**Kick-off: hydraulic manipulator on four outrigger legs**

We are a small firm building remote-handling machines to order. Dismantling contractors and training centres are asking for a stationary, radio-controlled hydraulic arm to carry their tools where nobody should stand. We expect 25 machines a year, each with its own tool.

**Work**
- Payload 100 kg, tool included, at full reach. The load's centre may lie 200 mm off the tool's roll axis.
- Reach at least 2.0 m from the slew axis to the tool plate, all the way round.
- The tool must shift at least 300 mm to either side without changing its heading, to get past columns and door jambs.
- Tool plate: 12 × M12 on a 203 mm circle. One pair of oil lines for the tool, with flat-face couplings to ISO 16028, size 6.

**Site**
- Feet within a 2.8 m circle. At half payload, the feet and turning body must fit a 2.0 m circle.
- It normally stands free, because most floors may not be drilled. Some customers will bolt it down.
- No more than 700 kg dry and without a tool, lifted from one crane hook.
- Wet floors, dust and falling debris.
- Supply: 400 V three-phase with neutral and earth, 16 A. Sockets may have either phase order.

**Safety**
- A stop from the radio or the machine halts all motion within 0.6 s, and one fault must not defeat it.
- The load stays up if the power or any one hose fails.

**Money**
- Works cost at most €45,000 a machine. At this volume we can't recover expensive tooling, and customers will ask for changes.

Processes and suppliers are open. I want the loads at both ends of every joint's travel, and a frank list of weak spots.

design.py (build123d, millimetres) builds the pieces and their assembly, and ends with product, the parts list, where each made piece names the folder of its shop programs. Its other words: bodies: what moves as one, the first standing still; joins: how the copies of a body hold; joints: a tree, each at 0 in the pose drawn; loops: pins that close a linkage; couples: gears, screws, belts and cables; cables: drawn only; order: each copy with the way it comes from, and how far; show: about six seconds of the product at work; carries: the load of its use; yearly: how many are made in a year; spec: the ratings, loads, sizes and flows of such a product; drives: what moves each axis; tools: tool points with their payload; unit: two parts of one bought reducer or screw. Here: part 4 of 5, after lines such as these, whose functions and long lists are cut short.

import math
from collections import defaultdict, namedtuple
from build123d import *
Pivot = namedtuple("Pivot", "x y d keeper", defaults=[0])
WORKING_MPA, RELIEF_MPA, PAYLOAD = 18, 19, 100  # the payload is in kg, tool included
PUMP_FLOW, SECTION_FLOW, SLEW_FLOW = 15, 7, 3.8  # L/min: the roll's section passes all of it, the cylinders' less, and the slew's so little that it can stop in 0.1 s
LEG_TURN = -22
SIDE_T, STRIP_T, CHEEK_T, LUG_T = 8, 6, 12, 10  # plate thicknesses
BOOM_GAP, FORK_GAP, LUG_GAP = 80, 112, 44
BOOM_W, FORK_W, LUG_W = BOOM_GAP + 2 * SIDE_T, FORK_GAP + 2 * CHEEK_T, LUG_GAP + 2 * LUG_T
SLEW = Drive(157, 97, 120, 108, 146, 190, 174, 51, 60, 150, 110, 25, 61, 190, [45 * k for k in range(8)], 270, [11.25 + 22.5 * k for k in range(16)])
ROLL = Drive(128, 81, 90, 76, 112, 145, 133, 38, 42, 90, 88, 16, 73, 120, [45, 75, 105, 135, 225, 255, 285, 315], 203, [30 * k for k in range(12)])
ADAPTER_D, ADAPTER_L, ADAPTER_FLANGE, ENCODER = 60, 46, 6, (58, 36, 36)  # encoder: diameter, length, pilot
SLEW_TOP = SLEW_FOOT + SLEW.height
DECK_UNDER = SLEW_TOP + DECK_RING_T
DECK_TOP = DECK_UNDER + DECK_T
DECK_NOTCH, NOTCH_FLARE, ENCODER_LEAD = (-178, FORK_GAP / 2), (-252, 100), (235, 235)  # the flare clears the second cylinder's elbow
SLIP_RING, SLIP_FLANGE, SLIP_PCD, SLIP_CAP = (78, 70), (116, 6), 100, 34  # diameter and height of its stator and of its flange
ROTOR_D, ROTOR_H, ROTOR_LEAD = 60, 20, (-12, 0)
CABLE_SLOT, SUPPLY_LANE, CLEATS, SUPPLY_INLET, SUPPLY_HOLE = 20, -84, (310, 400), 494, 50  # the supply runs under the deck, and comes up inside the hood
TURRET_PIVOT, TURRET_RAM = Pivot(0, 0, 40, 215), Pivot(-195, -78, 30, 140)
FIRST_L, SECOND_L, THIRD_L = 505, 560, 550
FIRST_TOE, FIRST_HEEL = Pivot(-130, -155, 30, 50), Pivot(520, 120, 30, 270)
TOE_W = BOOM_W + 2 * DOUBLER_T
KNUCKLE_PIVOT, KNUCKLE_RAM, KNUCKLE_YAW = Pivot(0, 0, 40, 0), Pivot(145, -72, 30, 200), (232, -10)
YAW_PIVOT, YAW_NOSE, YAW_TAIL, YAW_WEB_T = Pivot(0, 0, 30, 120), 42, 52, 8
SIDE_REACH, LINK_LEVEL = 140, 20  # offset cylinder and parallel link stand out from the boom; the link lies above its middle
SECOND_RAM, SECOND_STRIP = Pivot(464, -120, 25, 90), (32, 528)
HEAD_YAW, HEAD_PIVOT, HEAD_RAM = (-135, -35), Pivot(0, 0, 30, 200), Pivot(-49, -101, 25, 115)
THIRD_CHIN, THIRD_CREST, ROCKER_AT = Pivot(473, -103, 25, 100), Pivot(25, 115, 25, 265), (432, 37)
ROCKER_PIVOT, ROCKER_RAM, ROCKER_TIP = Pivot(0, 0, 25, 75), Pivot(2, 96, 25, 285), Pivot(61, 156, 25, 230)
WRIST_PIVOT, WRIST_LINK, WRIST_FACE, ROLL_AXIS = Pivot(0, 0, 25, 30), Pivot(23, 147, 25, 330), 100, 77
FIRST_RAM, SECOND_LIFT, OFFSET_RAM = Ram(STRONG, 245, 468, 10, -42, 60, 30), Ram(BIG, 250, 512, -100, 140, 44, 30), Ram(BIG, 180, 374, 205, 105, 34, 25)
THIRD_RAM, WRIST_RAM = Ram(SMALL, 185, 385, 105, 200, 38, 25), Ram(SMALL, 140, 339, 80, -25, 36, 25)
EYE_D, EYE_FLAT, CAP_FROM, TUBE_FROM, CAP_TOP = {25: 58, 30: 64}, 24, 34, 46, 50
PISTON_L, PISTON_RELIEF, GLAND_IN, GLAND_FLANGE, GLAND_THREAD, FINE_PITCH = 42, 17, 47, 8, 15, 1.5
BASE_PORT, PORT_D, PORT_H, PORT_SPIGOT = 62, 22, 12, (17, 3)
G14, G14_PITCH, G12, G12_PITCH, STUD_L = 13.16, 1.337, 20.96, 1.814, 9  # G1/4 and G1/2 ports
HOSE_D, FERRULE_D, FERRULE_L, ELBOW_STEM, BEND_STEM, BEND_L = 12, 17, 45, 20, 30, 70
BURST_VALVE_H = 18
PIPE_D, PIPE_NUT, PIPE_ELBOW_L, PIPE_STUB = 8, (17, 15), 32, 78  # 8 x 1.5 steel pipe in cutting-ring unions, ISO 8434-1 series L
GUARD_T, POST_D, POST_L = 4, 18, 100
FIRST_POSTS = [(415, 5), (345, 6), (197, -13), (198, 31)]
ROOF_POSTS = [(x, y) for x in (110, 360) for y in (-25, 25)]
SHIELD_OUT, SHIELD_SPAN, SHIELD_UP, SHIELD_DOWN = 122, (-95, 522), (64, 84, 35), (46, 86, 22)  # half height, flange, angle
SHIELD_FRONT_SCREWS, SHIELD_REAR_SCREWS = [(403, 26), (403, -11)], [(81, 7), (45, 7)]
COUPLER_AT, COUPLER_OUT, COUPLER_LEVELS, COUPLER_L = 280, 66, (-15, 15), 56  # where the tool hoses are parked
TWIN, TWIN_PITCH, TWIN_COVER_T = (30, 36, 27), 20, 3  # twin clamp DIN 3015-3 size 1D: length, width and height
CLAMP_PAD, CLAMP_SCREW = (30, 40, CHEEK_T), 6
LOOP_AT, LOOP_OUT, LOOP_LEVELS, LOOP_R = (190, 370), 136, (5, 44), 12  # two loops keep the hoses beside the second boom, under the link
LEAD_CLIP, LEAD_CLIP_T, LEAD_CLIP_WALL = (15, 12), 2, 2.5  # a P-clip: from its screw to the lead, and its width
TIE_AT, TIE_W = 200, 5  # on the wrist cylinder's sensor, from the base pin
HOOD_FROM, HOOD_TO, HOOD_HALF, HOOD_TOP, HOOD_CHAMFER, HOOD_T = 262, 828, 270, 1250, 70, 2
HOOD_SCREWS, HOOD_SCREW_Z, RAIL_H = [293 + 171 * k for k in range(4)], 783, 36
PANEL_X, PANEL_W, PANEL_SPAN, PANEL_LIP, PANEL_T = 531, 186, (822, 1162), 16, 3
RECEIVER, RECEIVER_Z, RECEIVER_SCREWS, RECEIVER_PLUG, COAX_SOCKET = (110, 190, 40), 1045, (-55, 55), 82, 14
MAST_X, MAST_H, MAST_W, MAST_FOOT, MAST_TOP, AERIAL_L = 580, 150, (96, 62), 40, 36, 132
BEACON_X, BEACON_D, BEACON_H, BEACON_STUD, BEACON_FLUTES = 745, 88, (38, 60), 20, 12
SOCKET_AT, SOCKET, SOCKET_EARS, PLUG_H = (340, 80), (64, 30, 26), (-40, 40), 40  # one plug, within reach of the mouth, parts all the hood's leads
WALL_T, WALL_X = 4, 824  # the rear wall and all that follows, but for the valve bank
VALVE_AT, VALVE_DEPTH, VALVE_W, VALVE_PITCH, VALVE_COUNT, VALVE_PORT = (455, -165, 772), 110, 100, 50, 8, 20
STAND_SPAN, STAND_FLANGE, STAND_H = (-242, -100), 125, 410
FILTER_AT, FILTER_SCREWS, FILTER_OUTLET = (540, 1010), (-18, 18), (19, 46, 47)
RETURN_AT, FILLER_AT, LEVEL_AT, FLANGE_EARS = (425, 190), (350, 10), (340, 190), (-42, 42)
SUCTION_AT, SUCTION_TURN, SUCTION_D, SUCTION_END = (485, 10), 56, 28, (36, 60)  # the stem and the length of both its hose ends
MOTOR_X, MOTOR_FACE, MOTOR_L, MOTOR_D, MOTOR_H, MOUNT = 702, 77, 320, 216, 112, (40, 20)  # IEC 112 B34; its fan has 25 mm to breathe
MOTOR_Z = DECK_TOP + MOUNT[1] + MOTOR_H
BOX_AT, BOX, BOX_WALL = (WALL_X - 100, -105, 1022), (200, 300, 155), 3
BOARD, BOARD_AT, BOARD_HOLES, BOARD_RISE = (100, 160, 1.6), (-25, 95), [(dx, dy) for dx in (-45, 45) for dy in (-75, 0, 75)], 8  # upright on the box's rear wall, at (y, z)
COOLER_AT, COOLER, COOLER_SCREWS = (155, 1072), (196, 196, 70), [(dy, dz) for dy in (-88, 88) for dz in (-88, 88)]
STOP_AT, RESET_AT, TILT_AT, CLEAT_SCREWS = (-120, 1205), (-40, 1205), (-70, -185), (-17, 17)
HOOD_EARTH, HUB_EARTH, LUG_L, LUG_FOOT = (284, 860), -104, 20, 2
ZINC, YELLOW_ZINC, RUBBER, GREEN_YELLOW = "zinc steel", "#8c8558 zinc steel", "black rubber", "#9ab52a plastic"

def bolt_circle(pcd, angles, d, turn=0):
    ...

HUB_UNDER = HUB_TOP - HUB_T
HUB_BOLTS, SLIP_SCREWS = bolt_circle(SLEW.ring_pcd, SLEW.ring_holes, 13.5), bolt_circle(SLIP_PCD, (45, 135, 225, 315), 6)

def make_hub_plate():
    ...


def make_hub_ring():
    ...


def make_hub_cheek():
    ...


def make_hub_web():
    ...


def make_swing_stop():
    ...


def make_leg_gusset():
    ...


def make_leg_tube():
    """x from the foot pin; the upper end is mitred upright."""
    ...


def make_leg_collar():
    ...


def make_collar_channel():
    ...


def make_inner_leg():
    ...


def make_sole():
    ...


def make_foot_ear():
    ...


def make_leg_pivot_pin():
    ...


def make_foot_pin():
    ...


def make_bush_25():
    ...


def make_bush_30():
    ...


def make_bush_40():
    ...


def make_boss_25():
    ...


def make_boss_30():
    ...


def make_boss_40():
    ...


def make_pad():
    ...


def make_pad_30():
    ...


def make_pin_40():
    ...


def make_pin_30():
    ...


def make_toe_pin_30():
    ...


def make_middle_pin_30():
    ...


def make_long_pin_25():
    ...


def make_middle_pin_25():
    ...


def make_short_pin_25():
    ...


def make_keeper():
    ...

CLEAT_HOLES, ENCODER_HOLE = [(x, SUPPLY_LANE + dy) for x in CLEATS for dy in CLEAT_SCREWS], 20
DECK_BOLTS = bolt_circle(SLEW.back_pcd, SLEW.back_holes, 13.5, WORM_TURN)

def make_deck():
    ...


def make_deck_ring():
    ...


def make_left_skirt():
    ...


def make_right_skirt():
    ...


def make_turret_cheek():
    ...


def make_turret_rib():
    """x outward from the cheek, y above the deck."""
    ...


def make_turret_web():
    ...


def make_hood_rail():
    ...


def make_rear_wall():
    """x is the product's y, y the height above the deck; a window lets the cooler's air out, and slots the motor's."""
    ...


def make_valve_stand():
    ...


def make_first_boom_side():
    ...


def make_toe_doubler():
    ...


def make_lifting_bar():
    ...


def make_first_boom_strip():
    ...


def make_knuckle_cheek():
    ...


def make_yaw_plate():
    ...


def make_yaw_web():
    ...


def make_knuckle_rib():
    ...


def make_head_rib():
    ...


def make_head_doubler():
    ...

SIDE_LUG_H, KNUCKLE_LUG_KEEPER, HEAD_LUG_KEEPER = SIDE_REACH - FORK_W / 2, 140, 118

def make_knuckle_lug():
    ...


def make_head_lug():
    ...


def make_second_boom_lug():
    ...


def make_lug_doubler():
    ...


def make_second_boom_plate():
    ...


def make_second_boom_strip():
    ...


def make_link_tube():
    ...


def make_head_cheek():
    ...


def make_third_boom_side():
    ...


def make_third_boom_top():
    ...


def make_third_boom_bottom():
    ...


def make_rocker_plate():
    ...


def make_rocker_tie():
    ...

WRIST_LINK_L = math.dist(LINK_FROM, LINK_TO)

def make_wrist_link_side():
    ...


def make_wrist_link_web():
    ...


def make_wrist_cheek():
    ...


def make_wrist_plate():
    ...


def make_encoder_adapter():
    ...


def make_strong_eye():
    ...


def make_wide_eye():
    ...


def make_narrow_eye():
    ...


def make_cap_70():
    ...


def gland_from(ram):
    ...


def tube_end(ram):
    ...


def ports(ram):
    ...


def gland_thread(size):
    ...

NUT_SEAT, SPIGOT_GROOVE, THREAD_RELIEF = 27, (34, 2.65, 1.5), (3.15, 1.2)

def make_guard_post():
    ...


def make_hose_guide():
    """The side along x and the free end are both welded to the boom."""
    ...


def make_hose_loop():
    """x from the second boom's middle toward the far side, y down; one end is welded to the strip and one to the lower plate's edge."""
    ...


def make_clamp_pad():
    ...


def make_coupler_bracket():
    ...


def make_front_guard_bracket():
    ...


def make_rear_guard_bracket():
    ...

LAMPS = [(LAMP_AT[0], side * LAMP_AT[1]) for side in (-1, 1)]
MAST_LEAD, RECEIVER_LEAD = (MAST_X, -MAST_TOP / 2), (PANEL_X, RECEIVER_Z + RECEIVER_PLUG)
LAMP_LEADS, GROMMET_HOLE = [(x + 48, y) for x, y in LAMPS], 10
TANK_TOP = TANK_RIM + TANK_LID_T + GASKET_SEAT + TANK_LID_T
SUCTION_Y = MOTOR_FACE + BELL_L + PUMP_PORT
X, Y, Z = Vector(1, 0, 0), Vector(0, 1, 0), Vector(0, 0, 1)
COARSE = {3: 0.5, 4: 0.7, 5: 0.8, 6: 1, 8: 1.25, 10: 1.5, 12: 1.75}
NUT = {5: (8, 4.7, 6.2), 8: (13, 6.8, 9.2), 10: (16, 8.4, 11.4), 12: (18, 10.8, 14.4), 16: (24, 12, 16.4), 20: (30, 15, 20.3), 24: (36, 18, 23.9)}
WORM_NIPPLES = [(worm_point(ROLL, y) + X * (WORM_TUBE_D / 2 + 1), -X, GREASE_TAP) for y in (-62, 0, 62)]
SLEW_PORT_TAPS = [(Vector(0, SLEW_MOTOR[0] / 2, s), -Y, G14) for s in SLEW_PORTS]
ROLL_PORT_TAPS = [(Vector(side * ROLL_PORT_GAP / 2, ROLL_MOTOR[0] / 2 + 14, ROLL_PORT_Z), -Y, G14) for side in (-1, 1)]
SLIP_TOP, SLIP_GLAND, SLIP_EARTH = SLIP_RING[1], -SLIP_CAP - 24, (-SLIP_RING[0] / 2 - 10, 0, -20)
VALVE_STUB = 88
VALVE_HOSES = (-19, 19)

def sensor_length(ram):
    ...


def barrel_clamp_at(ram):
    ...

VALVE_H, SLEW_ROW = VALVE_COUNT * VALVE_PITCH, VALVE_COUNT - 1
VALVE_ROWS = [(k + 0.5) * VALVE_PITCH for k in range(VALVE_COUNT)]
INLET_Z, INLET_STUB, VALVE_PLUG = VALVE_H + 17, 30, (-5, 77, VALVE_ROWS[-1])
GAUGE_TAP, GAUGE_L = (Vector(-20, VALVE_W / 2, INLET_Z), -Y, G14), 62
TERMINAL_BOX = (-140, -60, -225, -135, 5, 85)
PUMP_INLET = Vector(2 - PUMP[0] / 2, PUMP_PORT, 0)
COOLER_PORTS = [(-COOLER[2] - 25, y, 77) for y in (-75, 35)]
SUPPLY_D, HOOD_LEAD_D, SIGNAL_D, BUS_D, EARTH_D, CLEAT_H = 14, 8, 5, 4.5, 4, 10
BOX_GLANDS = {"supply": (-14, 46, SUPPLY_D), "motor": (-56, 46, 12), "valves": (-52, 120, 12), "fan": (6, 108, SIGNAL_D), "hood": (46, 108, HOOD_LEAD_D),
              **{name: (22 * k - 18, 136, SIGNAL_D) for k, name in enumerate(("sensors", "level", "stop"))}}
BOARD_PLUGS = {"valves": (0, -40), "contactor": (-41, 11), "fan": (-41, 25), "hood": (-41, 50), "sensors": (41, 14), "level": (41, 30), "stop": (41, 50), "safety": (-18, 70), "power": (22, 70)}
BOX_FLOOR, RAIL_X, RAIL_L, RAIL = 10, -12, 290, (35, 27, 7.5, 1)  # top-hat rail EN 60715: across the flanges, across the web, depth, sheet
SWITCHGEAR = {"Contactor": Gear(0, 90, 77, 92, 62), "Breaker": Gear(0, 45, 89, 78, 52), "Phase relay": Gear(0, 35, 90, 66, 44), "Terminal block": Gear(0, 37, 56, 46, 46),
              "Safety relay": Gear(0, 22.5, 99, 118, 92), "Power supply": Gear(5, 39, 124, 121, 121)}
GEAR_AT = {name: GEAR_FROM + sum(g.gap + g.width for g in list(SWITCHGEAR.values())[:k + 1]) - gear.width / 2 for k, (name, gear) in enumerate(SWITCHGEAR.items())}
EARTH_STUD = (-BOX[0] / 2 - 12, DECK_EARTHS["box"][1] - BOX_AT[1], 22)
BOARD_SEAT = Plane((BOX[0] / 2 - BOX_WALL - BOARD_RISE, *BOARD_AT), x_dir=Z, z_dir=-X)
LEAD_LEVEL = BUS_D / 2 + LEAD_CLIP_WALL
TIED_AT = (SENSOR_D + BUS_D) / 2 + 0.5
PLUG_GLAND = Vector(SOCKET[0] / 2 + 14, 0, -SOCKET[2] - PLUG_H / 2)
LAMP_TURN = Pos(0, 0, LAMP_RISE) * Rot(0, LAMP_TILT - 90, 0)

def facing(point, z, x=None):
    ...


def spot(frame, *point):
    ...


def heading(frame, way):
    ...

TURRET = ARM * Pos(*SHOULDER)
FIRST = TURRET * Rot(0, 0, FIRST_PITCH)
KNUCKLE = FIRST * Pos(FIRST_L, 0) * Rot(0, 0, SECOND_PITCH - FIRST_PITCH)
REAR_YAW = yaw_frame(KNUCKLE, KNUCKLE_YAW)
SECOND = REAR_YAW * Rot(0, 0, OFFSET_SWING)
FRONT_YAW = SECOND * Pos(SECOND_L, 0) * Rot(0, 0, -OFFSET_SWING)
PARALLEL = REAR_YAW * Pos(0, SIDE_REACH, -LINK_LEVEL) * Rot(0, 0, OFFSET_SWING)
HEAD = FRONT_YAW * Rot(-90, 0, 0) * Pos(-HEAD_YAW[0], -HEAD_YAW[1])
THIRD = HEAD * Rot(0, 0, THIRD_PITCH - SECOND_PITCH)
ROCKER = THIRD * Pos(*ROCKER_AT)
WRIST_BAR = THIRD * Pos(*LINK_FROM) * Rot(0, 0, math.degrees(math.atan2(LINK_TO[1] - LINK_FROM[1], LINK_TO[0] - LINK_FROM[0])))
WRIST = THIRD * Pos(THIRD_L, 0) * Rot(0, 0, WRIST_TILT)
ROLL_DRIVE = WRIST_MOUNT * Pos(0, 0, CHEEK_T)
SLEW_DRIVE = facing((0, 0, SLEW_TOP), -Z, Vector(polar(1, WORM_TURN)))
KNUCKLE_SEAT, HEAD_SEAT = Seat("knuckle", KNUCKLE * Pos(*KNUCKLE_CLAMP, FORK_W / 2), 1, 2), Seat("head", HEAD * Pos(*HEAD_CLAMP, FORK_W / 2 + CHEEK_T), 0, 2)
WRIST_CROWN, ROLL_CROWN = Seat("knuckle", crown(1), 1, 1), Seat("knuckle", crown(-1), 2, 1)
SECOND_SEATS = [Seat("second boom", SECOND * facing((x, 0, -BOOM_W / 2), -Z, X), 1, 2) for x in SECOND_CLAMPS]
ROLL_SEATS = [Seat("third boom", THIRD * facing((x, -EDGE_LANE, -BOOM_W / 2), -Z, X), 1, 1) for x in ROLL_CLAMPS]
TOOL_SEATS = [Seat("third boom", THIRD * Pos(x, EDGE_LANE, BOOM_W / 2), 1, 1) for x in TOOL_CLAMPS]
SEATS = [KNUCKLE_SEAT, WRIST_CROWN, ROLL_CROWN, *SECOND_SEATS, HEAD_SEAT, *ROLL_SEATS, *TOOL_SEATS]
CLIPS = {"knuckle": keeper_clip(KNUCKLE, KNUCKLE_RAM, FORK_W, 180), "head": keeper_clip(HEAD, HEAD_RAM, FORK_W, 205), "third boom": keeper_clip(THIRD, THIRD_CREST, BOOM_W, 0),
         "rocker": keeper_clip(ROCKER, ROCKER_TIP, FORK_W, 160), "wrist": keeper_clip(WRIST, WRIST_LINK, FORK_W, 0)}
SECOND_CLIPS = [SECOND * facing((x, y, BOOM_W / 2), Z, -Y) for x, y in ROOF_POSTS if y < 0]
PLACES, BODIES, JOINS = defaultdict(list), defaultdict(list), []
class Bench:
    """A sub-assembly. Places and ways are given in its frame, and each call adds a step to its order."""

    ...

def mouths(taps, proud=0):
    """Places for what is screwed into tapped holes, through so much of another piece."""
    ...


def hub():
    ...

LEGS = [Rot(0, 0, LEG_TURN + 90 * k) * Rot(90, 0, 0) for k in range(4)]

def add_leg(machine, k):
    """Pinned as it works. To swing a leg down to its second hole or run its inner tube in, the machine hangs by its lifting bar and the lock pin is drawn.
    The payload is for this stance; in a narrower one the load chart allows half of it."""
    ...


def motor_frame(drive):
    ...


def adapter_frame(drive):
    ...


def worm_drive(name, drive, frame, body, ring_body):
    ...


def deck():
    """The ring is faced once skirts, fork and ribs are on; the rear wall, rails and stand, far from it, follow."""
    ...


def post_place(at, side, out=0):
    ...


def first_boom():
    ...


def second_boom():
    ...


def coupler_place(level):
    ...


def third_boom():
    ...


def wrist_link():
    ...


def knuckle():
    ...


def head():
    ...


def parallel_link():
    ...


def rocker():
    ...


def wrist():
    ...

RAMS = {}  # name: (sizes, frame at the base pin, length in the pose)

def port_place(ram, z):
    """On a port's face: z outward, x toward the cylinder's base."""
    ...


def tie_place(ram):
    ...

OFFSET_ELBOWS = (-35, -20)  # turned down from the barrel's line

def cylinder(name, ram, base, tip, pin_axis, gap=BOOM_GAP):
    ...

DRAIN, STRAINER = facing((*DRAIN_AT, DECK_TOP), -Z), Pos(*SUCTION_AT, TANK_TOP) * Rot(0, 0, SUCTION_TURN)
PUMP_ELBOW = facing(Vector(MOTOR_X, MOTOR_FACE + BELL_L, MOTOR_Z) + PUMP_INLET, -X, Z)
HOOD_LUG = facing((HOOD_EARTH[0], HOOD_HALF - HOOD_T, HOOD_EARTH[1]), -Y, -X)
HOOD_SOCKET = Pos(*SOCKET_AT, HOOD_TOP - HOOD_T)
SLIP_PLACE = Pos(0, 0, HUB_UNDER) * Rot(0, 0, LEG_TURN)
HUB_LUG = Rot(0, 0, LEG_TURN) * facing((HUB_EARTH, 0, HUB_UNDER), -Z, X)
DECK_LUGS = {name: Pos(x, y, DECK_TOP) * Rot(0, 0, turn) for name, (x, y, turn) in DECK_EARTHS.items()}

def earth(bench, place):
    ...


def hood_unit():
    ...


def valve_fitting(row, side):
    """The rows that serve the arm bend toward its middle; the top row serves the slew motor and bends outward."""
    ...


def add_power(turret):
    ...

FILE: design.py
def add_arm(machine):
    """From the turret outward, each link with its cylinder."""
    turret, first, third = machine.seen(TURRET, "turret"), machine.seen(FIRST, "first boom"), machine.seen(THIRD, "third boom")
    elbow, rear_yaw = machine.seen(KNUCKLE, "knuckle"), machine.seen(REAR_YAW, "knuckle")
    neck, front_yaw = machine.seen(HEAD, "head"), machine.seen(FRONT_YAW, "head")
    lever, hand = machine.seen(ROCKER, "rocker"), machine.seen(WRIST, "wrist")

    turret.take(first_boom(), Vector(1, 1), 300)
    turret.pin(TURRET_PIVOT, FORK_W)
    turret.take(cylinder("first", FIRST_RAM, spot(TURRET, *TURRET_RAM[:2]), spot(FIRST, *FIRST_HEEL[:2]), Y), Vector(-2, 3), 300)
    turret.pin(TURRET_RAM, FORK_W)
    first.pin(FIRST_HEEL, BOOM_W)

    elbow.take(cylinder("second", SECOND_LIFT, spot(FIRST, *FIRST_TOE[:2]), spot(KNUCKLE, *KNUCKLE_RAM[:2]), Y), X, 150)
    first.pin(FIRST_TOE, TOE_W)
    elbow.take(knuckle(), X, 300)
    elbow.pin(KNUCKLE_PIVOT, FORK_W)
    elbow.pin(KNUCKLE_RAM, FORK_W, clip=True)

    rear_yaw.take(second_boom(), X, 100)
    rear_yaw.pin(YAW_PIVOT, FORK_W)
    rear_yaw.take(cylinder("offset", OFFSET_RAM, spot(REAR_YAW, 0, -SIDE_REACH), spot(SECOND, *SECOND_RAM[:2]), heading(SECOND, Z), LUG_GAP), Vector(1, -1), 120)
    rear_yaw.pin(Pivot(0, -SIDE_REACH, 25, KNUCKLE_LUG_KEEPER), LUG_W)
    machine.seen(SECOND, "second boom").pin(SECOND_RAM, LUG_W)
    front_yaw.take(head(), X, 100)
    front_yaw.pin(Pivot(0, 0, 30, YAW_PIVOT.keeper + 180), FORK_W)
    rear_yaw.take(parallel_link(), Y, 100)
    machine.seen(REAR_YAW * Pos(0, 0, -LINK_LEVEL), "knuckle").pin(Pivot(0, SIDE_REACH, 25, -KNUCKLE_LUG_KEEPER), LUG_W)
    machine.seen(FRONT_YAW * Pos(0, 0, -LINK_LEVEL), "head").pin(Pivot(0, SIDE_REACH, 25, HEAD_LUG_KEEPER + 180), LUG_W)

    third.take(third_boom(), X, 150)
    neck.pin(HEAD_PIVOT, FORK_W)
    third.take(cylinder("third", THIRD_RAM, spot(HEAD, *HEAD_RAM[:2]), spot(THIRD, *THIRD_CHIN[:2]), Y), -Y, 120)
    neck.pin(HEAD_RAM, FORK_W, clip=True)
    third.pin(THIRD_CHIN, BOOM_W)

    third.take(cylinder("wrist", WRIST_RAM, spot(THIRD, *THIRD_CREST[:2]), spot(ROCKER, *ROCKER_RAM[:2]), Y), Y, 120)
    third.pin(THIRD_CREST, BOOM_W, clip=True)
    lever.take(rocker(), Vector(3, 1), 200)
    lever.pin(ROCKER_PIVOT, FORK_W, 1)
    lever.pin(ROCKER_RAM, FORK_W)
    hand.take(wrist(), X, 100)
    hand.pin(WRIST_PIVOT, FORK_W)
    lever.take(wrist_link(), Y, 100)
    lever.pin(ROCKER_TIP, FORK_W, clip=True)
    hand.pin(WRIST_LINK, FORK_W, clip=True)


def add_clamps(machine):
    for seat in SEATS:
        bench, height = machine.seen(seat.place * Pos(0, 0, seat.pads * CLAMP_PAD[2]), seat.body), seat.clamps * TWIN[2]
        for k in range(seat.clamps):
            bench.fit("Hose clamp", Pos(0, 0, k * TWIN[2]), Z, 15)
        bench.fit("Clamp cover", Pos(0, 0, height), Z, 15)
        bench.screw("Stack screw" if seat.clamps > 1 else "Hose clamp screw", [Pos(0, 0, height + TWIN_COVER_T)], height + 15)


def add_guards(machine):
    first, second, third = machine.seen(FIRST, "first boom"), machine.seen(SECOND, "second boom"), machine.seen(THIRD, "third boom")
    inside = BOOM_W / 2 + POST_L
    for side, z in ((-1, -inside - GUARD_T), (1, inside)):
        first.fit("First guard", Pos(0, 0, z), side * Z)
        first.screw("Guard screw", [post_place(at, side, POST_L + GUARD_T) for at in FIRST_POSTS], 20)
    second.fit("Second guard", facing((0, 0, -inside), -Z, Y), -Z, 80)
    second.screw("Guard screw", [post_place(at, -1, POST_L + GUARD_T) for at in ROOF_POSTS], 20)
    third.fit("Third guard", facing((0, 0, -SHIELD_OUT), Z, -Y), Vector(1, 0, -2), 80)
    third.screw("Guard screw", [facing((*at, -SHIELD_OUT), -Z) for at in SHIELD_FRONT_SCREWS + SHIELD_REAR_SCREWS], 20)


def build():
    machine = Bench("machine", "stand")
    turret = machine.seen(Location(), "turret")
    machine.take(hub())
    machine.take(worm_drive("slew", SLEW, SLEW_DRIVE, "turret", "stand"), Z, 50)
    machine.screw("Hub screw", [facing((x, y, HUB_UNDER), -Z) for x, y, _ in bolt_circle(SLEW.ring_pcd, SLEW.ring_holes, 12, LEG_TURN)], 55)
    machine.step([machine.copy("Slip ring", SLIP_PLACE), turret.copy("Slip rotor", Pos(0, 0, HUB_UNDER))], -Z, 170)
    machine.screw("Cover screw", [SLIP_PLACE * facing((x, y, -SLIP_FLANGE[1]), -Z) for x, y, _ in SLIP_SCREWS], 20)
    for k in range(len(LEGS)):
        add_leg(machine, k)
    machine.take(deck(), Z, 100)
    turret.screw("Hub screw", [Pos(x, y, DECK_TOP) for x, y, _ in DECK_BOLTS], 55)
    earth(machine, HUB_LUG)
    for place in DECK_LUGS.values():
        earth(turret, place)
    turret.screw("Deck grommet", [Pos(*ENCODER_LEAD, DECK_UNDER)], 20)
    turret.screw("Supply grommet", [Pos(SUPPLY_INLET, SUPPLY_LANE, DECK_UNDER)], 20)
    turret.screw("Cleat", [facing((x, SUPPLY_LANE, DECK_UNDER), -Z, X) for x in CLEATS], 10)
    turret.screw("Wall screw", [facing((*p, DECK_UNDER - 2), -Z) for p in CLEAT_HOLES], 20)
    add_arm(machine)
    add_power(turret)
    add_clamps(machine)
    add_guards(machine)
    turret.take(hood_unit(), Z, 500)
    for side in (-1, 1):
        turret.screw("Hood screw", [facing((x, side * HOOD_HALF, HOOD_SCREW_Z), side * Y) for x in HOOD_SCREWS], 15)
    turret.steps.append({"put": [turret.copy("Hood plug", HOOD_SOCKET)], "path": [[0, 0, -15], [-150, 0, 0], [0, 0, 800]]})
    return machine.steps


ORDER = build()


# ================================================================ joints
def hinge(name, on, moves, frame, at=(0, 0), **more):
    return {"name": name, "type": "hinge", "on": on, "moves": moves, "at": spot(frame, *at[:2]), "axis": heading(frame, Z), **more}


def swing(name, frame):
    """The whole degrees through which a cylinder's stroke turns the link that is pivoted at this frame."""
    ram, base, length = RAMS[name]
    fixed, moving = (spot(frame.inverse() * base, 0, 0, z) for z in (0, length))
    a, b = math.hypot(fixed.X, fixed.Y), math.hypot(moving.X, moving.Y)
    now = math.atan2(fixed.X * moving.Y - fixed.Y * moving.X, fixed.X * moving.X + fixed.Y * moving.Y)
    ends = [math.degrees(math.copysign(math.acos((a * a + b * b - c * c) / (2 * a * b)), now) - now) for c in (ram.closed, ram.closed + ram.stroke)]
    return [math.ceil(min(ends)), math.floor(max(ends))]


WRIST_RANGE = [-54, 52]
RAM_ENDS = {"first": ("turret", "first boom"), "second": ("first boom", "knuckle"), "offset": ("knuckle", "second boom"), "third": ("head", "third boom"), "wrist": ("third boom", "rocker")}
JOINTS = [
    hinge("slew", "stand", "turret", Pos(0, 0, SLEW_TOP), range=[-180, 180]),
    hinge("slew worm", "turret", "slew worm", SLEW_DRIVE * motor_frame(SLEW)),
    hinge("first boom", "turret", "first boom", FIRST, range=swing("first", FIRST)),
    hinge("second boom", "first boom", "knuckle", KNUCKLE, range=swing("second", KNUCKLE)),
    hinge("offset", "knuckle", "second boom", SECOND, range=swing("offset", SECOND)),
    hinge("head", "second boom", "head", FRONT_YAW),
    hinge("parallel link", "knuckle", "parallel link", PARALLEL),
    hinge("third boom", "head", "third boom", THIRD, range=swing("third", THIRD)),
    hinge("wrist", "third boom", "wrist", WRIST, range=WRIST_RANGE),
    hinge("rocker", "third boom", "rocker", ROCKER),
    hinge("wrist link", "rocker", "wrist link", WRIST_BAR),
    hinge("roll", "wrist", "flange", ROLL_DRIVE, range=[-180, 180]),
    hinge("roll worm", "wrist", "roll worm", ROLL_DRIVE * motor_frame(ROLL)),
]
LOOPS = [{"between": ["parallel link", "head"], "at": spot(PARALLEL, SECOND_L, 0), "axis": heading(PARALLEL, Z)}, {"between": ["wrist link", "wrist"], "at": spot(WRIST_BAR, WRIST_LINK_L, 0), "axis": Y}]
for name, (ram, base, length) in RAMS.items():
    JOINTS += [hinge(f"{name} barrel", RAM_ENDS[name][0], f"{name} barrel", base * Rot(-90, 0, 0)),
               {"name": f"{name} rod", "type": "slide", "on": f"{name} barrel", "moves": f"{name} rod", "at": spot(base, 0, 0, gland_from(ram)), "axis": heading(base, Z),
                "range": [ram.closed - length, ram.closed + ram.stroke - length]}]
    LOOPS.append({"between": [f"{name} rod", RAM_ENDS[name][1]], "at": spot(base, 0, 0, length), "axis": heading(base, Y)})


# ================================================================ hoses and cables
FRAMES = {"stand": Location(), "turret": Location(), "first boom": FIRST, "knuckle": KNUCKLE, "second boom": SECOND, "head": HEAD, "third boom": THIRD, "wrist": WRIST}
End = namedtuple("End", "body point way lead", defaults=[0])  # way: out of the fitting; lead: how far the hose runs on straight


def via(body, *corners, frame=None):
    return [(body, spot(frame or FRAMES[body], *corner)) for corner in corners]


def line(d, start, corners, end, finish=RUBBER):
    """From end to end round the corners, each bend as wide as there is room for. The first bend on a link is the one that flexes."""
    first, last = ([(e.body, e.point + e.way * e.lead)] if e.lead else [] for e in (start, end))
    bodies, points = zip(start[:2], *first, *corners, *last, end[:2])
    runs = [b - a for a, b in zip(points, points[1:])]
    turns = [0, *(math.tan(math.radians(a.get_angle(b)) / 2) + 1e-9 for a, b in zip(runs, runs[1:])), 0]
    room = [run.length / (a + b + 1e-9) for run, a, b in zip(runs, turns, turns[1:])]
    through = [(bodies[0], points[0], runs[0].normalized())]
    for k in range(1, len(runs)):
        reach = turns[k] * min(room[k - 1], room[k], 40 * d)
        for body, way, back in ((bodies[k - 1], runs[k - 1].normalized(), -1), (bodies[k], runs[k].normalized(), 1)):
            point = points[k] + way * back * reach
            if min((point - through[-1][1]).length, (point - points[-1]).length) > 3:
                through.append((body, point, way))
    return {"d": d, "finish": finish, "through": through + [(bodies[-1], points[-1], runs[-1].normalized())]}


def end_at(body, place, point, way, lead=0):
    return End(body, spot(place, *point), heading(place, way), lead)


def on_turret(point, way=Z, lead=0):
    return End("turret", Vector(point), way, lead)


def hose_end(body, place, stem, angle, length, lead):
    way = Vector(math.sin(math.radians(angle)), 0, math.cos(math.radians(angle)))
    return end_at(body, place, Z * stem + way * length, way, lead)


def valve_end(row, side):
    return hose_end("turret", valve_fitting(row, side), BEND_STEM, 45, BEND_L, 32 - 4 * side)


def ram_port(name, k):
    ram, frame, _ = RAMS[name]
    return frame * port_place(ram, ports(ram)[k])


def holding_end(name, side, lead):
    return end_at(f"{name} barrel", ram_port(name, 1), (VALVE_STUB, VALVE_HOSES[side > 0], ELBOW_STEM), X, lead)


def elbow_end(body, place, lead=0):
    return hose_end(body, place, ELBOW_STEM, 90, FERRULE_L, lead)


def lane(side):
    """How far the two hoses of a pair lie from the first boom's middle."""
    return 105 - 8 * side


def near_sag(row, side):
    """Down past the turret's near cheek; the sag pays out as the arm stretches."""
    step = row - 4
    return [*via("turret", (105 - 14 * step, side * 6 - 105, VALVE_AT[2] + VALVE_ROWS[row] + 8), (-25 - 3 * step, -lane(side), 770 + 22 * step))]


def in_clamp(seat, level, across):
    return seat.place * Pos(0, across * TWIN_PITCH / 2, seat.pads * CLAMP_PAD[2] + (level + 0.5) * TWIN[2])


def straight(body, place, length, before, after):
    """A way along x through a holder, and the corners so far before and after it."""
    return via(body, *[(x, 0, 0) for x in sorted({-length / 2 - before, -length / 2, length / 2, length / 2 + after})], frame=place)


def clamped(seat, level, across, before=0, after=0):
    return straight(seat.body, in_clamp(seat, level, across), TWIN[0], before, after)


def over_crown(seat, side, after):
    """The hose comes up outside the knuckle's cheek, and is level by the time it crosses the edge."""
    return via("knuckle", (-140, 0, 0), frame=in_clamp(seat, 0, -side)) + clamped(seat, 0, -side, 50, after)


def far_rise(row, side):
    """Behind the turret, up the far side of the first boom in a slack bow, and through its guide."""
    level, across, out = VALVE_AT[2] + VALVE_ROWS[row], 220 + 15 * side, lane(-side)
    return [*via("turret", (across, -25, level), (across, out, level), (-60, out, 788 + 22 * row)),
            *via("first boom", (30 + 6 * row, 18 * row - 165, out), (200 - 10 * row, 18 * row - 165, out), (260 - 10 * row, 16 * row - 64, out), (340, 16 * row - 64, out))]


def far_hose(row, side, lead, corners, end):
    """Under the link's lugs: from the knuckle's clamp it slides through the loops to the head's, and goes on round the corners."""
    across, half = 2 * row - 1, TWIN[0] / 2
    rear, front = (in_clamp(seat, side > 0, across) for seat in (KNUCKLE_SEAT, HEAD_SEAT))
    first = line(HOSE_D, valve_end(row, side), far_rise(row, side) + via("knuckle", (-165 - 10 * across, 0, 0), (-half, 0, 0), frame=rear), end_at("knuckle", rear, (half, 0, 0), -X))
    last = line(HOSE_D, end_at("head", front, (-half, 0, 0), X), via("head", (half, 0, 0), frame=front) + via(corners[0][0], (half + lead, 0, 0), frame=front) + corners, end)
    eyes = [("second boom", spot(SECOND, x, y + 10 * side, 26 - 7 * across), heading(SECOND, X)) for x, y in zip(LOOP_AT, (62, 108))]
    return {**first, "through": first["through"] + eyes + last["through"]}


def roll_hose(side):
    """Past the knuckle's pin and over both upright pins, with a bow under the roof, and behind the third guard."""
    mouth, way, _ = ROLL_PORT_TAPS[side < 0]
    near, shift, (rear, front) = -lane(side), side * TWIN_PITCH / 2, SECOND_SEATS
    rise = near_sag(5, side) + via("first boom", (118, -12, near), (178, -120, near), (245, -40, near), (340, -40, near), (480, -24, near))
    over = over_crown(ROLL_CROWN, side, 24) + via("second boom", (4, shift - 4, -135), (50, shift - 4, -136)) + clamped(rear, 1, -side, 20, 18)
    over += via("second boom", (235, shift - 22, -132), (295, shift - 22, -132)) + clamped(front, 1, -side, 18, 30) + via("head", (530, shift - 4, -114), frame=SECOND)
    down = via("head", (shift - 56, shift + 70, -95)) + via("third boom", (shift - 16, shift - 58, -100)) + clamped(ROLL_SEATS[0], 0, -side, 45) + clamped(ROLL_SEATS[1], 0, -side, 0, 60)
    down += via("third boom", (500, shift - 45, shift - 92))
    return line(HOSE_D, valve_end(5, side), rise + over + down, elbow_end("wrist", ROLL_DRIVE * motor_frame(ROLL) * facing(mouth, -way, -Z), 190))


def wrist_hose(side):
    """Past the knuckle's pin, under the roll hoses along the second boom, and in an arch over the head."""
    out, shift, (rear, front) = lane(-side), side * TWIN_PITCH / 2, SECOND_SEATS
    over = via("first boom", (480, -24, out)) + over_crown(WRIST_CROWN, side, 20)
    over += via("second boom", (shift - 22, shift - 20, -89), (50, shift - 28, -94)) + clamped(rear, 0, -side, 22) + clamped(front, 0, -side, 0, 45) + via("second boom", (560, shift + 26, -92)) + via("third boom", (-52, 222 + shift, 90 + shift / 2))
    return line(HOSE_D, valve_end(2, side), far_rise(2, side) + over, holding_end("wrist", -side, 108))


def tool_hose(side):
    """Past the head's pin and along the third boom; what reaches the tool is parked in a coil."""
    shift = 8 * side
    along = clamped(TOOL_SEATS[0], 0, side, 92 + 6 * side) + clamped(TOOL_SEATS[1], 0, side, 0, 19)
    coil = via("third boom", (384 - shift, 64 + shift, 97), (440 - shift, 135 + shift, 98), (528 + shift, 102 + shift, 100), (515 + shift, -50 - shift, 106), (385 - shift, -50 - shift, 128), (375 - shift, 115 + shift, 136),
               (520 + shift, 132 + shift, 138))
    return far_hose(1, side, 134 + 5 * side, along + coil, end_at("third boom", THIRD * coupler_place(COUPLER_LEVELS[side < 0]), Z * COUPLER_L, Z, 180 + shift))


def arm_hoses(side):
    near = -lane(side)
    return [
        line(HOSE_D, valve_end(6, side), via("turret", (150, 6 * side - 100, 1105), (128, 12 + 19 * side, 925)), holding_end("first", side, 125)),
        line(HOSE_D, valve_end(3, side), near_sag(3, side) + via("first boom", (57 - 4 * side, 5 * side - 11, near), (-8 - 24 * side, 15 * side - 94, 24 * side - 115)),
             holding_end("second", side, 150 - 32 * side)),
        line(HOSE_D, valve_end(4, side), near_sag(4, side) + via("first boom", (104, -34, near), (178, -154, near), (255, -58, near), (340, -58, near)) + via("knuckle", (54, -68, near - 8), (150, -55 - 12 * side, near - 26))
             + via("offset barrel", *[(285, -78, -190)] * (side > 0), frame=KNUCKLE),
             elbow_end("offset barrel", ram_port("offset", side > 0) * Pos(0, 0, BURST_VALVE_H) * Rot(0, 0, OFFSET_ELBOWS[side > 0]), 70)),
        roll_hose(side), wrist_hose(side), far_hose(0, side, 30, via("third barrel", (15, 16 * side - 160, 104 + 14 * side), frame=THIRD), holding_end("third", -side, 40)), tool_hose(side),
    ]


def slew_hose(side):
    upright = SLEW_DRIVE * motor_frame(SLEW) * mouths(SLEW_PORT_TAPS)[side > 0]
    corners = [(254, -247, 1189), (248, -256, 960)] if side > 0 else [(322, -243, 990), (262, -200, 950)]
    return line(HOSE_D, elbow_end("turret", valve_fitting(SLEW_ROW, side), 54 if side > 0 else 29), via("turret", *corners), hose_end("turret", upright, BEND_STEM, 0, FERRULE_L, 70))


def base_pipe(name):
    body = f"{name} barrel"
    return line(PIPE_D, end_at(body, ram_port(name, 1), (PIPE_STUB, 0, ELBOW_STEM), X), [], end_at(body, ram_port(name, 0), (-PIPE_ELBOW_L, 0, ELBOW_STEM), -X), ZINC)


PUMP_AT, FILTER_BACK = Vector(MOTOR_X, SUCTION_Y, MOTOR_Z), Vector(FILTER_AT[0], STAND_SPAN[0] + STRIP_T, FILTER_AT[1])
VALVE_INLET, VALVE_OUTLET = (Vector(VALVE_AT) + Vector(INLET_STUB, side * 25, INLET_Z) for side in (-1, 1))
COOLER_INLET, COOLER_OUTLET = (Vector(WALL_X, *COOLER_AT) + Vector(p) for p in COOLER_PORTS)
HOSES = [
    line(SUCTION_D, hose_end("turret", STRAINER, SUCTION_END[0], 90, SUCTION_END[1], 0), [], hose_end("turret", PUMP_ELBOW, SUCTION_END[0], 90, SUCTION_END[1], TANK_TOP + SUCTION_END[0] - MOTOR_Z - SUCTION_END[1])),
    line(16, on_turret(PUMP_AT + Z * 50, Z, 72), via("turret", (585, 120, 1016), (585, -30, FILTER_AT[1])), on_turret(FILTER_BACK + Y * 87, Y, 50)),
    line(16, on_turret(FILTER_BACK + FILTER_OUTLET), [], on_turret(VALVE_INLET, X, FILTER_BACK.X + FILTER_OUTLET[0] - VALVE_INLET.X)),
    line(16, on_turret(VALVE_OUTLET, X, 72), via("turret", (VALVE_OUTLET.X + 72, COOLER_INLET.Y, VALVE_OUTLET.Z)), on_turret(COOLER_INLET, -X, 50)),
    line(16, on_turret(COOLER_OUTLET), [], on_turret((RETURN_AT[0] + 62, RETURN_AT[1], TANK_TOP + 40))),
    *[slew_hose(side) for side in (-1, 1)], *arm_hoses(-1), *arm_hoses(1), *[base_pipe(name) for name in ("first", "second", "third", "wrist")],
]

IN_BOX = Pos(*BOX_AT)


def board_plug(name, lead):
    return end_at("turret", IN_BOX * Location(BOARD_SEAT), (*BOARD_PLUGS[name], BOARD[2]), Z, lead)


def in_box(*corners):
    return via("turret", *corners, frame=IN_BOX)


def gland_way(name):
    return in_box(*[(x - BOX[0] / 2, *BOX_GLANDS[name][:2]) for x in (-12, BOX_WALL)])


def from_board(name, corners, end, out=24):
    """From its plug on the board, over the switchgear, through its gland, and on."""
    y, z, d = BOX_GLANDS[name]
    plug = board_plug(name, 2 * d if name == "valves" else 3 * d + 4)
    over = in_box((20 if name == "valves" else 56, (y + plug.point.Y - BOX_AT[1]) / 2, z), (4 + 4 * d - BOX[0] / 2, y, z))
    return line(d, plug, over + gland_way(name)[::-1] + in_box((-12 - out - BOX[0] / 2, y, z)) + corners, end)


def gland_level(name):
    return BOX_AT[1] + BOX_GLANDS[name][0], BOX_AT[2] + BOX_GLANDS[name][1]


def terminal(piece, side, dy, z, lead=0):
    """On the front (-1) or the rear (1) of what is on the rail."""
    return end_at("turret", IN_BOX, (RAIL_X + side * SWITCHGEAR[piece].height / 2, GEAR_AT[piece] + dy, z), side * X, lead)


def behind_gland(name, piece):
    y, z, _ = BOX_GLANDS[name]
    return terminal(piece, -1, y - GEAR_AT[piece], z)


def core(name, dz, dy, finish):
    """It leaves the sheath inside the gland, and runs along the front wall to the terminal block."""
    y, z, d = BOX_GLANDS[name]
    end, turn = terminal("Terminal block", -1, dy, z + dz, 42), math.copysign(d / 2, dz)
    return line(3.5, end_at("turret", IN_BOX, (BOX_WALL - BOX[0] / 2, y, z + turn), X, 14), in_box((17 - BOX[0] / 2, y + 24, z + dz)), end, finish)


def earth_lead(start, corners, end):
    return line(EARTH_D, start, corners, end, GREEN_YELLOW)

def lug_end(body, place, lead):
    return end_at(body, place, (LUG_L, 0, 3.1), X, lead)


def sensor_plug(name, side, lead=20):
    ram, frame, _ = RAMS[name]
    return end_at(f"{name} barrel", frame * Rot(0, 0, ram.sensor_turn), (ram.size.sensor + side * BUS_D / 2, 0, barrel_clamp_at(ram) - sensor_length(ram) - 12), -Z, lead)


def clipped(body, place, way, before, after):
    """The lead's way through a P-clip, along its y or against it."""
    return straight(body, place * Pos(LEAD_CLIP[0], 0, LEAD_LEVEL) * Rot(0, 0, 90 * way), LEAD_CLIP[1], before, after)


def link_clip(body, way, before=20, after=20):
    return clipped(body, CLIPS[body], way, before, after)


def encoder_plug(body, frame, unit_sizes, side, lead):
    return end_at(body, frame * adapter_frame(unit_sizes), (side * BUS_D / 2, ENCODER[0] / 2 + 14, ADAPTER_L + ENCODER[1] / 2), Y, lead)


def through_deck(side, *levels):
    return [(ENCODER_LEAD[0] + 3 * side, ENCODER_LEAD[1], z) for z in levels]


def gauge_plug(side, lead):
    return on_turret(Vector(VALVE_AT) + GAUGE_TAP[0] + Vector(side * BUS_D / 2, GAUGE_L), Y, lead)


def tilt_plug(side, lead):
    return on_turret((TILT_AT[0] + side * 58, TILT_AT[1] + 12, DECK_TOP + 18), side * X, lead)


def from_socket(dy, corners, end):
    """The leads that stay on the hood."""
    return line(SIGNAL_D, end_at("turret", HOOD_SOCKET, (SOCKET[0] / 2, dy, -20), X, 40), corners, end)


def lamp_lead(dy, at, hole):
    return from_socket(dy, via("turret", (hole[0] + 30, hole[1] * 0.85, 1222), *[(*hole, z) for z in (1222, HOOD_TOP - 6, HOOD_TOP + 4)], (hole[0] + 8, hole[1], HOOD_TOP + 50)),
                       end_at("turret", Pos(*at, HOOD_TOP) * LAMP_TURN, (0, 0, -24), -Z, 32))


FLOOR_LOOP = [(990, 1440), (800, 1260), (660, 1010), (570, 780), (520, 600), (400, 400), (260, 255)]
UNDER_DECK, SUPPLY_RISE = DECK_UNDER - CLEAT_H, SUPPLY_INLET + 19
RECEIVER_SOCKET = Vector(PANEL_X, HOOD_HALF + PANEL_T - 16, RECEIVER_Z + RECEIVER_PLUG)
IN_TIE = RAMS["wrist"][1] * tie_place(WRIST_RAM) * facing((TIED_AT, 0, TIE_W / 2), X, Z)
CABLES = [
    line(SUPPLY_D, End("stand", Vector(*FLOOR_LOOP[0], 7), X), via("stand", *[(*p, 7) for p in FLOOR_LOOP[1:]], (60, 50, 90), (-25, -30, 340)), end_at("stand", SLIP_PLACE, (0, 0, SLIP_GLAND), -Z, 70)),
    line(SUPPLY_D, on_turret((*ROTOR_LEAD, HUB_UNDER + SLIP_TOP + ROTOR_H), Z, UNDER_DECK - HUB_UNDER - SLIP_TOP - ROTOR_H),
         via("turret", *[(*p, UNDER_DECK) for p in ((100, 0), (170, 0), (255, SUPPLY_LANE), *[(x + dx, SUPPLY_LANE) for x, dx in zip(CLEATS, (-10, 10))])], (SUPPLY_RISE, SUPPLY_LANE, UNDER_DECK - 12),
             (SUPPLY_RISE, SUPPLY_LANE, UNDER_DECK + 44), (SUPPLY_RISE, *gland_level("supply"))) + gland_way("supply"), behind_gland("supply", "Breaker")),
    core("supply", 10, -9, "blue plastic"), core("supply", -10, 3, GREEN_YELLOW), core("motor", -17, 9, GREEN_YELLOW),
    line(8, terminal("Breaker", 1, -8, 34, 26), [], terminal("Contactor", 1, 10, 34, 32)),
    line(12, behind_gland("motor", "Contactor"), gland_way("motor")[::-1] + via("turret", (572, *gland_level("motor"))), on_turret((572, -138, MOTOR_Z + TERMINAL_BOX[5]), Z, 20)),
    line(5, terminal("Breaker", 1, 2, 26, 18), [], terminal("Phase relay", 1, 0, 26, 18)),
    line(3.5, terminal("Phase relay", 1, 0, 38, 12), [], terminal("Terminal block", 1, -12, 38, 29)),
    line(5, terminal("Terminal block", 1, 6, 40, 52), [], terminal("Power supply", 1, 0, 40, 18)),
    line(5, terminal("Power supply", 1, -8, 117, 18), [], board_plug("power", 19)),
    line(8, terminal("Safety relay", 1, -4, 77, 14), [], board_plug("safety", 14)),
    line(4, terminal("Contactor", 1, 30, 54, 30), [], board_plug("contactor", 31)),
    line(4, terminal("Contactor", -1, 20, 68, 20), [], terminal("Phase relay", -1, 0, 52, 14)),
    earth_lead(end_at("turret", IN_BOX, EARTH_STUD, -X, 34), [], lug_end("turret", DECK_LUGS["box"], 14)),
    earth_lead(lug_end("turret", DECK_LUGS["hood"], 20), [], lug_end("turret", HOOD_LUG, 24)),
    earth_lead(end_at("stand", SLIP_PLACE, SLIP_EARTH, -X, 10), [], lug_end("stand", HUB_LUG, 10)),
    from_board("valves", [], on_turret(Vector(VALVE_AT) + Vector(VALVE_PLUG), X, 40), 30),
    from_board("stop", via("turret", (588, gland_level("stop")[0], 1210), (640, STOP_AT[0], 1210)), on_turret((WALL_X + WALL_T - 45, *STOP_AT), -X, 50)),
    from_board("fan", via("turret", (588, -45, 1090), (588, 60, 1075)), on_turret((WALL_X - COOLER[2] - 30, COOLER_AT[0], COOLER_AT[1] - 16), -X, 50)),
    from_board("level", via("turret", (520, 20, 1165)), on_turret((*LEVEL_AT, TANK_TOP + 24), Z, 32)),
    line(SIGNAL_D, on_turret((WALL_X - 30, STOP_AT[0] + 11, STOP_AT[1])), [], on_turret((WALL_X - 30, RESET_AT[0] - 11, RESET_AT[1]))),
    from_board("hood", via("turret", (580, -5, 1205), (480, SOCKET_AT[1], 1205)), end_at("turret", HOOD_SOCKET, PLUG_GLAND, X, 40)),
    *map(lamp_lead, (-10, 10), LAMPS, LAMP_LEADS),
    from_socket(-3, via("turret", (BEACON_X - 30, 10, 1205), (BEACON_X, 0, 1205)), on_turret((BEACON_X, 0, HOOD_TOP - BEACON_STUD))),
    from_socket(3, via("turret", (PANEL_X, 170, 1228), (PANEL_X, 226, 1185)), on_turret(RECEIVER_SOCKET, -Y, 30)),
    line(4, on_turret((*MAST_LEAD, HOOD_TOP + MAST_H - 10), -Z, 120), via("turret", (510, MAST_LEAD[1], HOOD_TOP + 3), (500, 100, HOOD_TOP + 3), (520, 215, HOOD_TOP + 6)),
         on_turret((PANEL_X, HOOD_HALF + PANEL_T + RECEIVER[2] / 2, RECEIVER_Z + RECEIVER[1] / 2 + COAX_SOCKET), Z, 36)),
    from_board("sensors", via("turret", (545, -112, 1140), (500, -20, 1180)), gauge_plug(1, 33)),
    line(BUS_D, gauge_plug(-1, 25), via("turret", (395, -28, 1150), (395, -62, 1120), (395, -66, 822), (255, -66, 822), (262, 60, 775), (250, 200, 790), *through_deck(1, 795, 766, 720)),
         encoder_plug("turret", SLEW_DRIVE, SLEW, 1, 60)),
    line(BUS_D, encoder_plug("turret", SLEW_DRIVE, SLEW, -1, 52), via("turret", *through_deck(-1, 728, 766, 790), (175, 150, 766), (175, -150, 766)), tilt_plug(1, 50)),
    line(BUS_D, tilt_plug(-1, 30), via("turret", (-215, -135, 905), (-120, -128, 985), (50, -100, 985), (58, -34, 900)), sensor_plug("first", 1, 40)),
    line(BUS_D, sensor_plug("first", -1, 22), via("turret", (-10, -49, 850), (-90, -49, 870))
         + via("first boom", (50, 75, -30), (60, 70, 80), (60, -90, 82), (-75, -130, 72)), sensor_plug("second", 1)),
    line(BUS_D, sensor_plug("second", -1, 34), via("first boom", (-60, -100, 60), (40, -85, 10), (100, -70, -20), (300, -70, -72), (440, -40, -72), (420, -40, -130))
         + via("knuckle", (40, -190, -136), (140, -215, -125)) + link_clip("knuckle", 1, 35, 26) + via("knuckle", (180, -58, -84), (200, -130, -125)), sensor_plug("offset", 1, 30)),
    line(BUS_D, sensor_plug("offset", -1, 20), via("second boom", (-30, -70, 125), (20, -50, 115)) + clipped("second boom", SECOND_CLIPS[0], 1, 30, 0) + clipped("second boom", SECOND_CLIPS[1], 1, 0, 30)
         + via("second boom", (450, -62, 125), (530, -95, 125)) + via("head", (-130, -30, -100)) + link_clip("head", -1, 26, 60) + via("third barrel", (-70, -175, -50), frame=HEAD), sensor_plug("third", 1, 50)),
    line(BUS_D, sensor_plug("third", -1, 25), via("third boom", (-10, -140, -82), (50, -70, -80), (37, 10, -78)) + link_clip("third boom", -1, 18, 82), sensor_plug("wrist", -1, 36)),
    line(BUS_D, sensor_plug("wrist", 1, 18), via("wrist barrel", (-150, 0, 26), (-110, 0, 26), frame=IN_TIE) + straight("wrist barrel", IN_TIE, TIE_W, 40, 25)
         + via("third boom", (300, 160, -56), (325, 50, -84)) + via("rocker", (5, 30, -88), frame=ROCKER) + link_clip("rocker", 1, 30, 42) + via("wrist", (20, 185, -86)) + link_clip("wrist", 1, 38, 75)
         + via("wrist", (45, -60, -125)), encoder_plug("wrist", ROLL_DRIVE, ROLL, 0, 50)),
]

# From each cylinder's base port into the room behind its piston.
FLOWS = [{"of": "oil", "bar": 10 * WORKING_MPA, "in": spot(ram_port(name, 0), 0, 0, -PORT_H), "out": spot(frame, 0, 0, CAP_TOP + 3), "bore": 6} for name, (_, frame, _) in RAMS.items()]

# ================================================================ bought units and ratings
SLEW_UNIT, ROLL_UNIT = "slew drive 9 inch, enclosed worm gearbox 61:1", "slew drive 7 inch, enclosed worm gearbox 73:1"
SLEW_MOTOR_UNIT, ROLL_MOTOR_UNIT = "orbital hydraulic motor 50 cm3, SAE A, 16 MPa, 100 N m", "orbital hydraulic motor 20 cm3, 16 MPa, 35 N m"
LAMP_UNIT, BEACON_UNIT = "LED work lamp 104 mm, 24 V 18 W", "amber LED beacon 24 V 6 W"
ENCODER_UNIT = "multi-turn absolute encoder 58 mm, clamping flange, solid shaft 10 mm with flat, CANopen, 24 V 1 W"
SLIP_UNIT = "enclosed slip ring, 5 poles, 400 V 20 A, IP65, with cable gland and earth stud"
HOOD_UNIT = "keyed 12-pole connector with locking lever, 24 V 10 A, IP65"
BOX_UNIT = "die-cast enclosure 300 x 200 x 155, IP65, with cable glands and earth stud"
PITCHES = {**COARSE, G14: G14_PITCH}


def made(folder, material, finish, **more):
    return {"folder": folder, "material": material, "finish": finish, **more}


def bought(name, finish, material=None, grams=None, **more):
    given = {"bought": name, "finish": finish, "material": material, "grams": grams, **more}
    return {word: value for word, value in given.items() if value is not None}


def stud(d, pitch, length):
    return {"male": True, "d": d, "pitch": pitch, "from": [0, 0, 0], "to": [0, 0, -length]}


def female(taps):
    return [{"male": False, "d": d, "pitch": PITCHES[d], "from": mouth, "to": mouth + way * (STUD_L + 3 if d == G14 else 2 * d)} for mouth, way, d in taps]


def barrel_thread(ram):
    return [{"male": False, "d": gland_thread(ram.size), "pitch": FINE_PITCH, "from": [0, 0, tube_end(ram)], "to": [0, 0, tube_end(ram) - GLAND_THREAD]}]


def gland_threads(size):
    return [{"male": True, "d": gland_thread(size), "pitch": FINE_PITCH, "from": [0, 0, GLAND_IN - GLAND_THREAD + 1], "to": [0, 0, GLAND_IN - THREAD_RELIEF[0]]}]


def rod_thread(size):
    return [{"male": True, "d": size.thread, "pitch": FINE_PITCH, "from": [0, 0, 1], "to": [0, 0, NUT_SEAT + 2]}]


def nut_thread(size):
    return [{"male": False, "d": size.thread, "pitch": FINE_PITCH, "from": [0, 0, 0], "to": [0, 0, NUT[size.thread][2]]}]


def piston_seal_name(size):
    return f"piston seal ISO 7425-1 for a {size.bore} mm bore, 55 Shore D polyurethane slipper on an NBR O-ring, 35 MPa"


def sensor_name(ram):
    return f"linear position sensor, {ram.stroke} mm stroke, CANopen, 24 V 1 W"


G14_STUD, G12_STUD = stud(G14, G14_PITCH, STUD_L), stud(G12, G12_PITCH, PORT_H)
PUMP_THREAD = {"male": False, "d": G12, "pitch": G12_PITCH, "from": PUMP_INLET, "to": PUMP_INLET + X * (PORT_H + 3)}
MOUNT_THREADS = [dict(stud(10, 1.5, -12), male=False), {"male": True, "d": 10, "pitch": 1.5, "from": [0, 0, MOUNT[1]], "to": [0, 0, MOUNT[1] + 28]}]
NIPPLE_THREADS = [{"male": False, "d": d, "pitch": 1, "from": mouth, "to": mouth + way * 8} for mouth, way, d in WORM_NIPPLES]


def worm_gear_drive(name, drive, cm3, rated, peak, flow=PUMP_FLOW):
    """The motor leaks 8% of its oil, and the worm passes 40% of its torque."""
    return {"joint": name, "by": [f"{name.capitalize()} motor-1", f"{name.capitalize()} motor shaft-1"], "rated": rated, "peak": peak,
            "speed": round(0.92 * flow * 1000 / cm3 / drive.ratio * 360 / 60), "brake": True}  # no brake, but a worm that locks itself


def ram_drive(name):
    """Rated by the pull on the piston's ring, the weaker way, and by its speed outward, the slower."""
    size = RAMS[name][0].size
    face, ring = math.pi / 4 * size.bore ** 2, math.pi / 4 * (size.bore ** 2 - size.rod ** 2)
    piston = next(copy for copy in BODIES[f"{name} rod"] if copy.startswith(f"Piston {size.bore}"))
    return {"joint": f"{name} rod", "by": [f"{name.capitalize()} barrel-1", piston], "rated": round(WORKING_MPA * ring, -2), "peak": round(RELIEF_MPA * ring, -2),
            "speed": round(SECTION_FLOW * 1e6 / 60 / face), "brake": True}  # no brake, but load-holding valves


def copies(piece, shape):
    return [place * shape for place in PLACES[piece]]


if __name__ == "__main__":
    assembly = Compound(children=[
        *copies("Hub plate", make_hub_plate()),  # Hub plate
        *copies("Hub ring", make_hub_ring()),  # Hub ring
        *copies("Hub cheek", make_hub_cheek()),  # Hub cheek
        *copies("Hub web", make_hub_web()),  # Hub web
        *copies("Swing stop", make_swing_stop()),  # Swing stop
        *copies("Leg tube", make_leg_tube()),  # Leg tube
        *copies("Leg collar", make_leg_collar()),  # Leg collar
        *copies("Collar channel", make_collar_channel()),  # Collar channel
        *copies("Leg gusset", make_leg_gusset()),  # Leg gusset
        *copies("Inner leg", make_inner_leg()),  # Inner leg
        *copies("Sole", make_sole()),  # Sole
        *copies("Foot ear", make_foot_ear()),  # Foot ear
        *copies("Deck", make_deck()),  # Deck
        *copies("Deck ring", make_deck_ring()),  # Deck ring
        *copies("Turret cheek", make_turret_cheek()),  # Turret cheek
        *copies("Turret rib", make_turret_rib()),  # Turret rib
        *copies("Turret web", make_turret_web()),  # Turret web
        *copies("Hood rail", make_hood_rail()),  # Hood rail
        *copies("Rear wall", make_rear_wall()),  # Rear wall
        *copies("First boom side", make_first_boom_side()),  # First boom side
        *copies("Toe doubler", make_toe_doubler()),  # Toe doubler
        *copies("Lifting bar", make_lifting_bar()),  # Lifting bar
        *copies("First boom strip", make_first_boom_strip()),  # First boom strip
        *copies("Knuckle cheek", make_knuckle_cheek()),  # Knuckle cheek
        *copies("Yaw plate", make_yaw_plate()),  # Yaw plate
        *copies("Yaw web", make_yaw_web()),  # Yaw web
        *copies("Knuckle lug", make_knuckle_lug()),  # Knuckle lug
        *copies("Knuckle rib", make_knuckle_rib()),  # Knuckle rib
        *copies("Head rib", make_head_rib()),  # Head rib
        *copies("Head doubler", make_head_doubler()),  # Head doubler
        *copies("Head lug", make_head_lug()),  # Head lug
        *copies("Second boom lug", make_second_boom_lug()),  # Second boom lug
        *copies("Lug doubler", make_lug_doubler()),  # Lug doubler
        *copies("Second boom plate", make_second_boom_plate()),  # Second boom plate
        *copies("Second boom strip", make_second_boom_strip()),  # Second boom strip
        *copies("Link tube", make_link_tube()),  # Link tube
        *copies("Head cheek", make_head_cheek()),  # Head cheek
        *copies("Third boom side", make_third_boom_side()),  # Third boom side
        *copies("Third boom top", make_third_boom_top()),  # Third boom top
        *copies("Third boom bottom", make_third_boom_bottom()),  # Third boom bottom
        *copies("Rocker plate", make_rocker_plate()),  # Rocker plate
        *copies("Rocker tie", make_rocker_tie()),  # Rocker tie
        *copies("Wrist link side", make_wrist_link_side()),  # Wrist link side
        *copies("Wrist link web", make_wrist_link_web()),  # Wrist link web
        *copies("Wrist cheek", make_wrist_cheek()),  # Wrist cheek
        *copies("Wrist plate", make_wrist_plate()),  # Wrist plate
        *copies("Boss 25", make_boss_25()),  # Boss 25
        *copies("Boss 30", make_boss_30()),  # Boss 30
        *copies("Boss 40", make_boss_40()),  # Boss 40
        *copies("Pad", make_pad()),  # Pad
        *copies("Pad 30", make_pad_30()),  # Pad 30
        *copies("Guard post", make_guard_post()),  # Guard post
        *copies("Coupler bracket", make_coupler_bracket()),  # Coupler bracket
        *copies("Narrow eye", make_narrow_eye()),  # Narrow eye
        *copies("Left skirt", make_left_skirt()),  # Left skirt
        *copies("Right skirt", make_right_skirt()),  # Right skirt
        *copies("Valve stand", make_valve_stand()),  # Valve stand
        *copies("Front guard bracket", make_front_guard_bracket()),  # Front guard bracket
        *copies("Rear guard bracket", make_rear_guard_bracket()),  # Rear guard bracket
        *copies("Hose guide", make_hose_guide()),  # Hose guide
        *copies("Hose loop", make_hose_loop()),  # Hose loop
        *copies("Clamp pad", make_clamp_pad()),  # Clamp pad
        *copies("Leg pivot pin", make_leg_pivot_pin()),  # Leg pivot pin
        *copies("Foot pin", make_foot_pin()),  # Foot pin
        *copies("Pin 40", make_pin_40()),  # Pin 40
        *copies("Pin 30", make_pin_30()),  # Pin 30
        *copies("Toe pin 30", make_toe_pin_30()),  # Toe pin 30
        *copies("Middle pin 30", make_middle_pin_30()),  # Middle pin 30
        *copies("Long pin 25", make_long_pin_25()),  # Long pin 25
        *copies("Middle pin 25", make_middle_pin_25()),  # Middle pin 25
        *copies("Short pin 25", make_short_pin_25()),  # Short pin 25
        *copies("Keeper", make_keeper()),  # Keeper
        *copies("Bush 25", make_bush_25()),  # Bush 25
        *copies("Bush 30", make_bush_30()),  # Bush 30
        *copies("Bush 40", make_bush_40()),  # Bush 40
        *copies("Encoder adapter", make_encoder_adapter()),  # Encoder adapter
        *copies("Strong eye", make_strong_eye()),  # Strong eye
        *copies("Wide eye", make_wide_eye()),  # Wide eye
        *copies("Cap 70", make_cap_70()),  # Cap 70
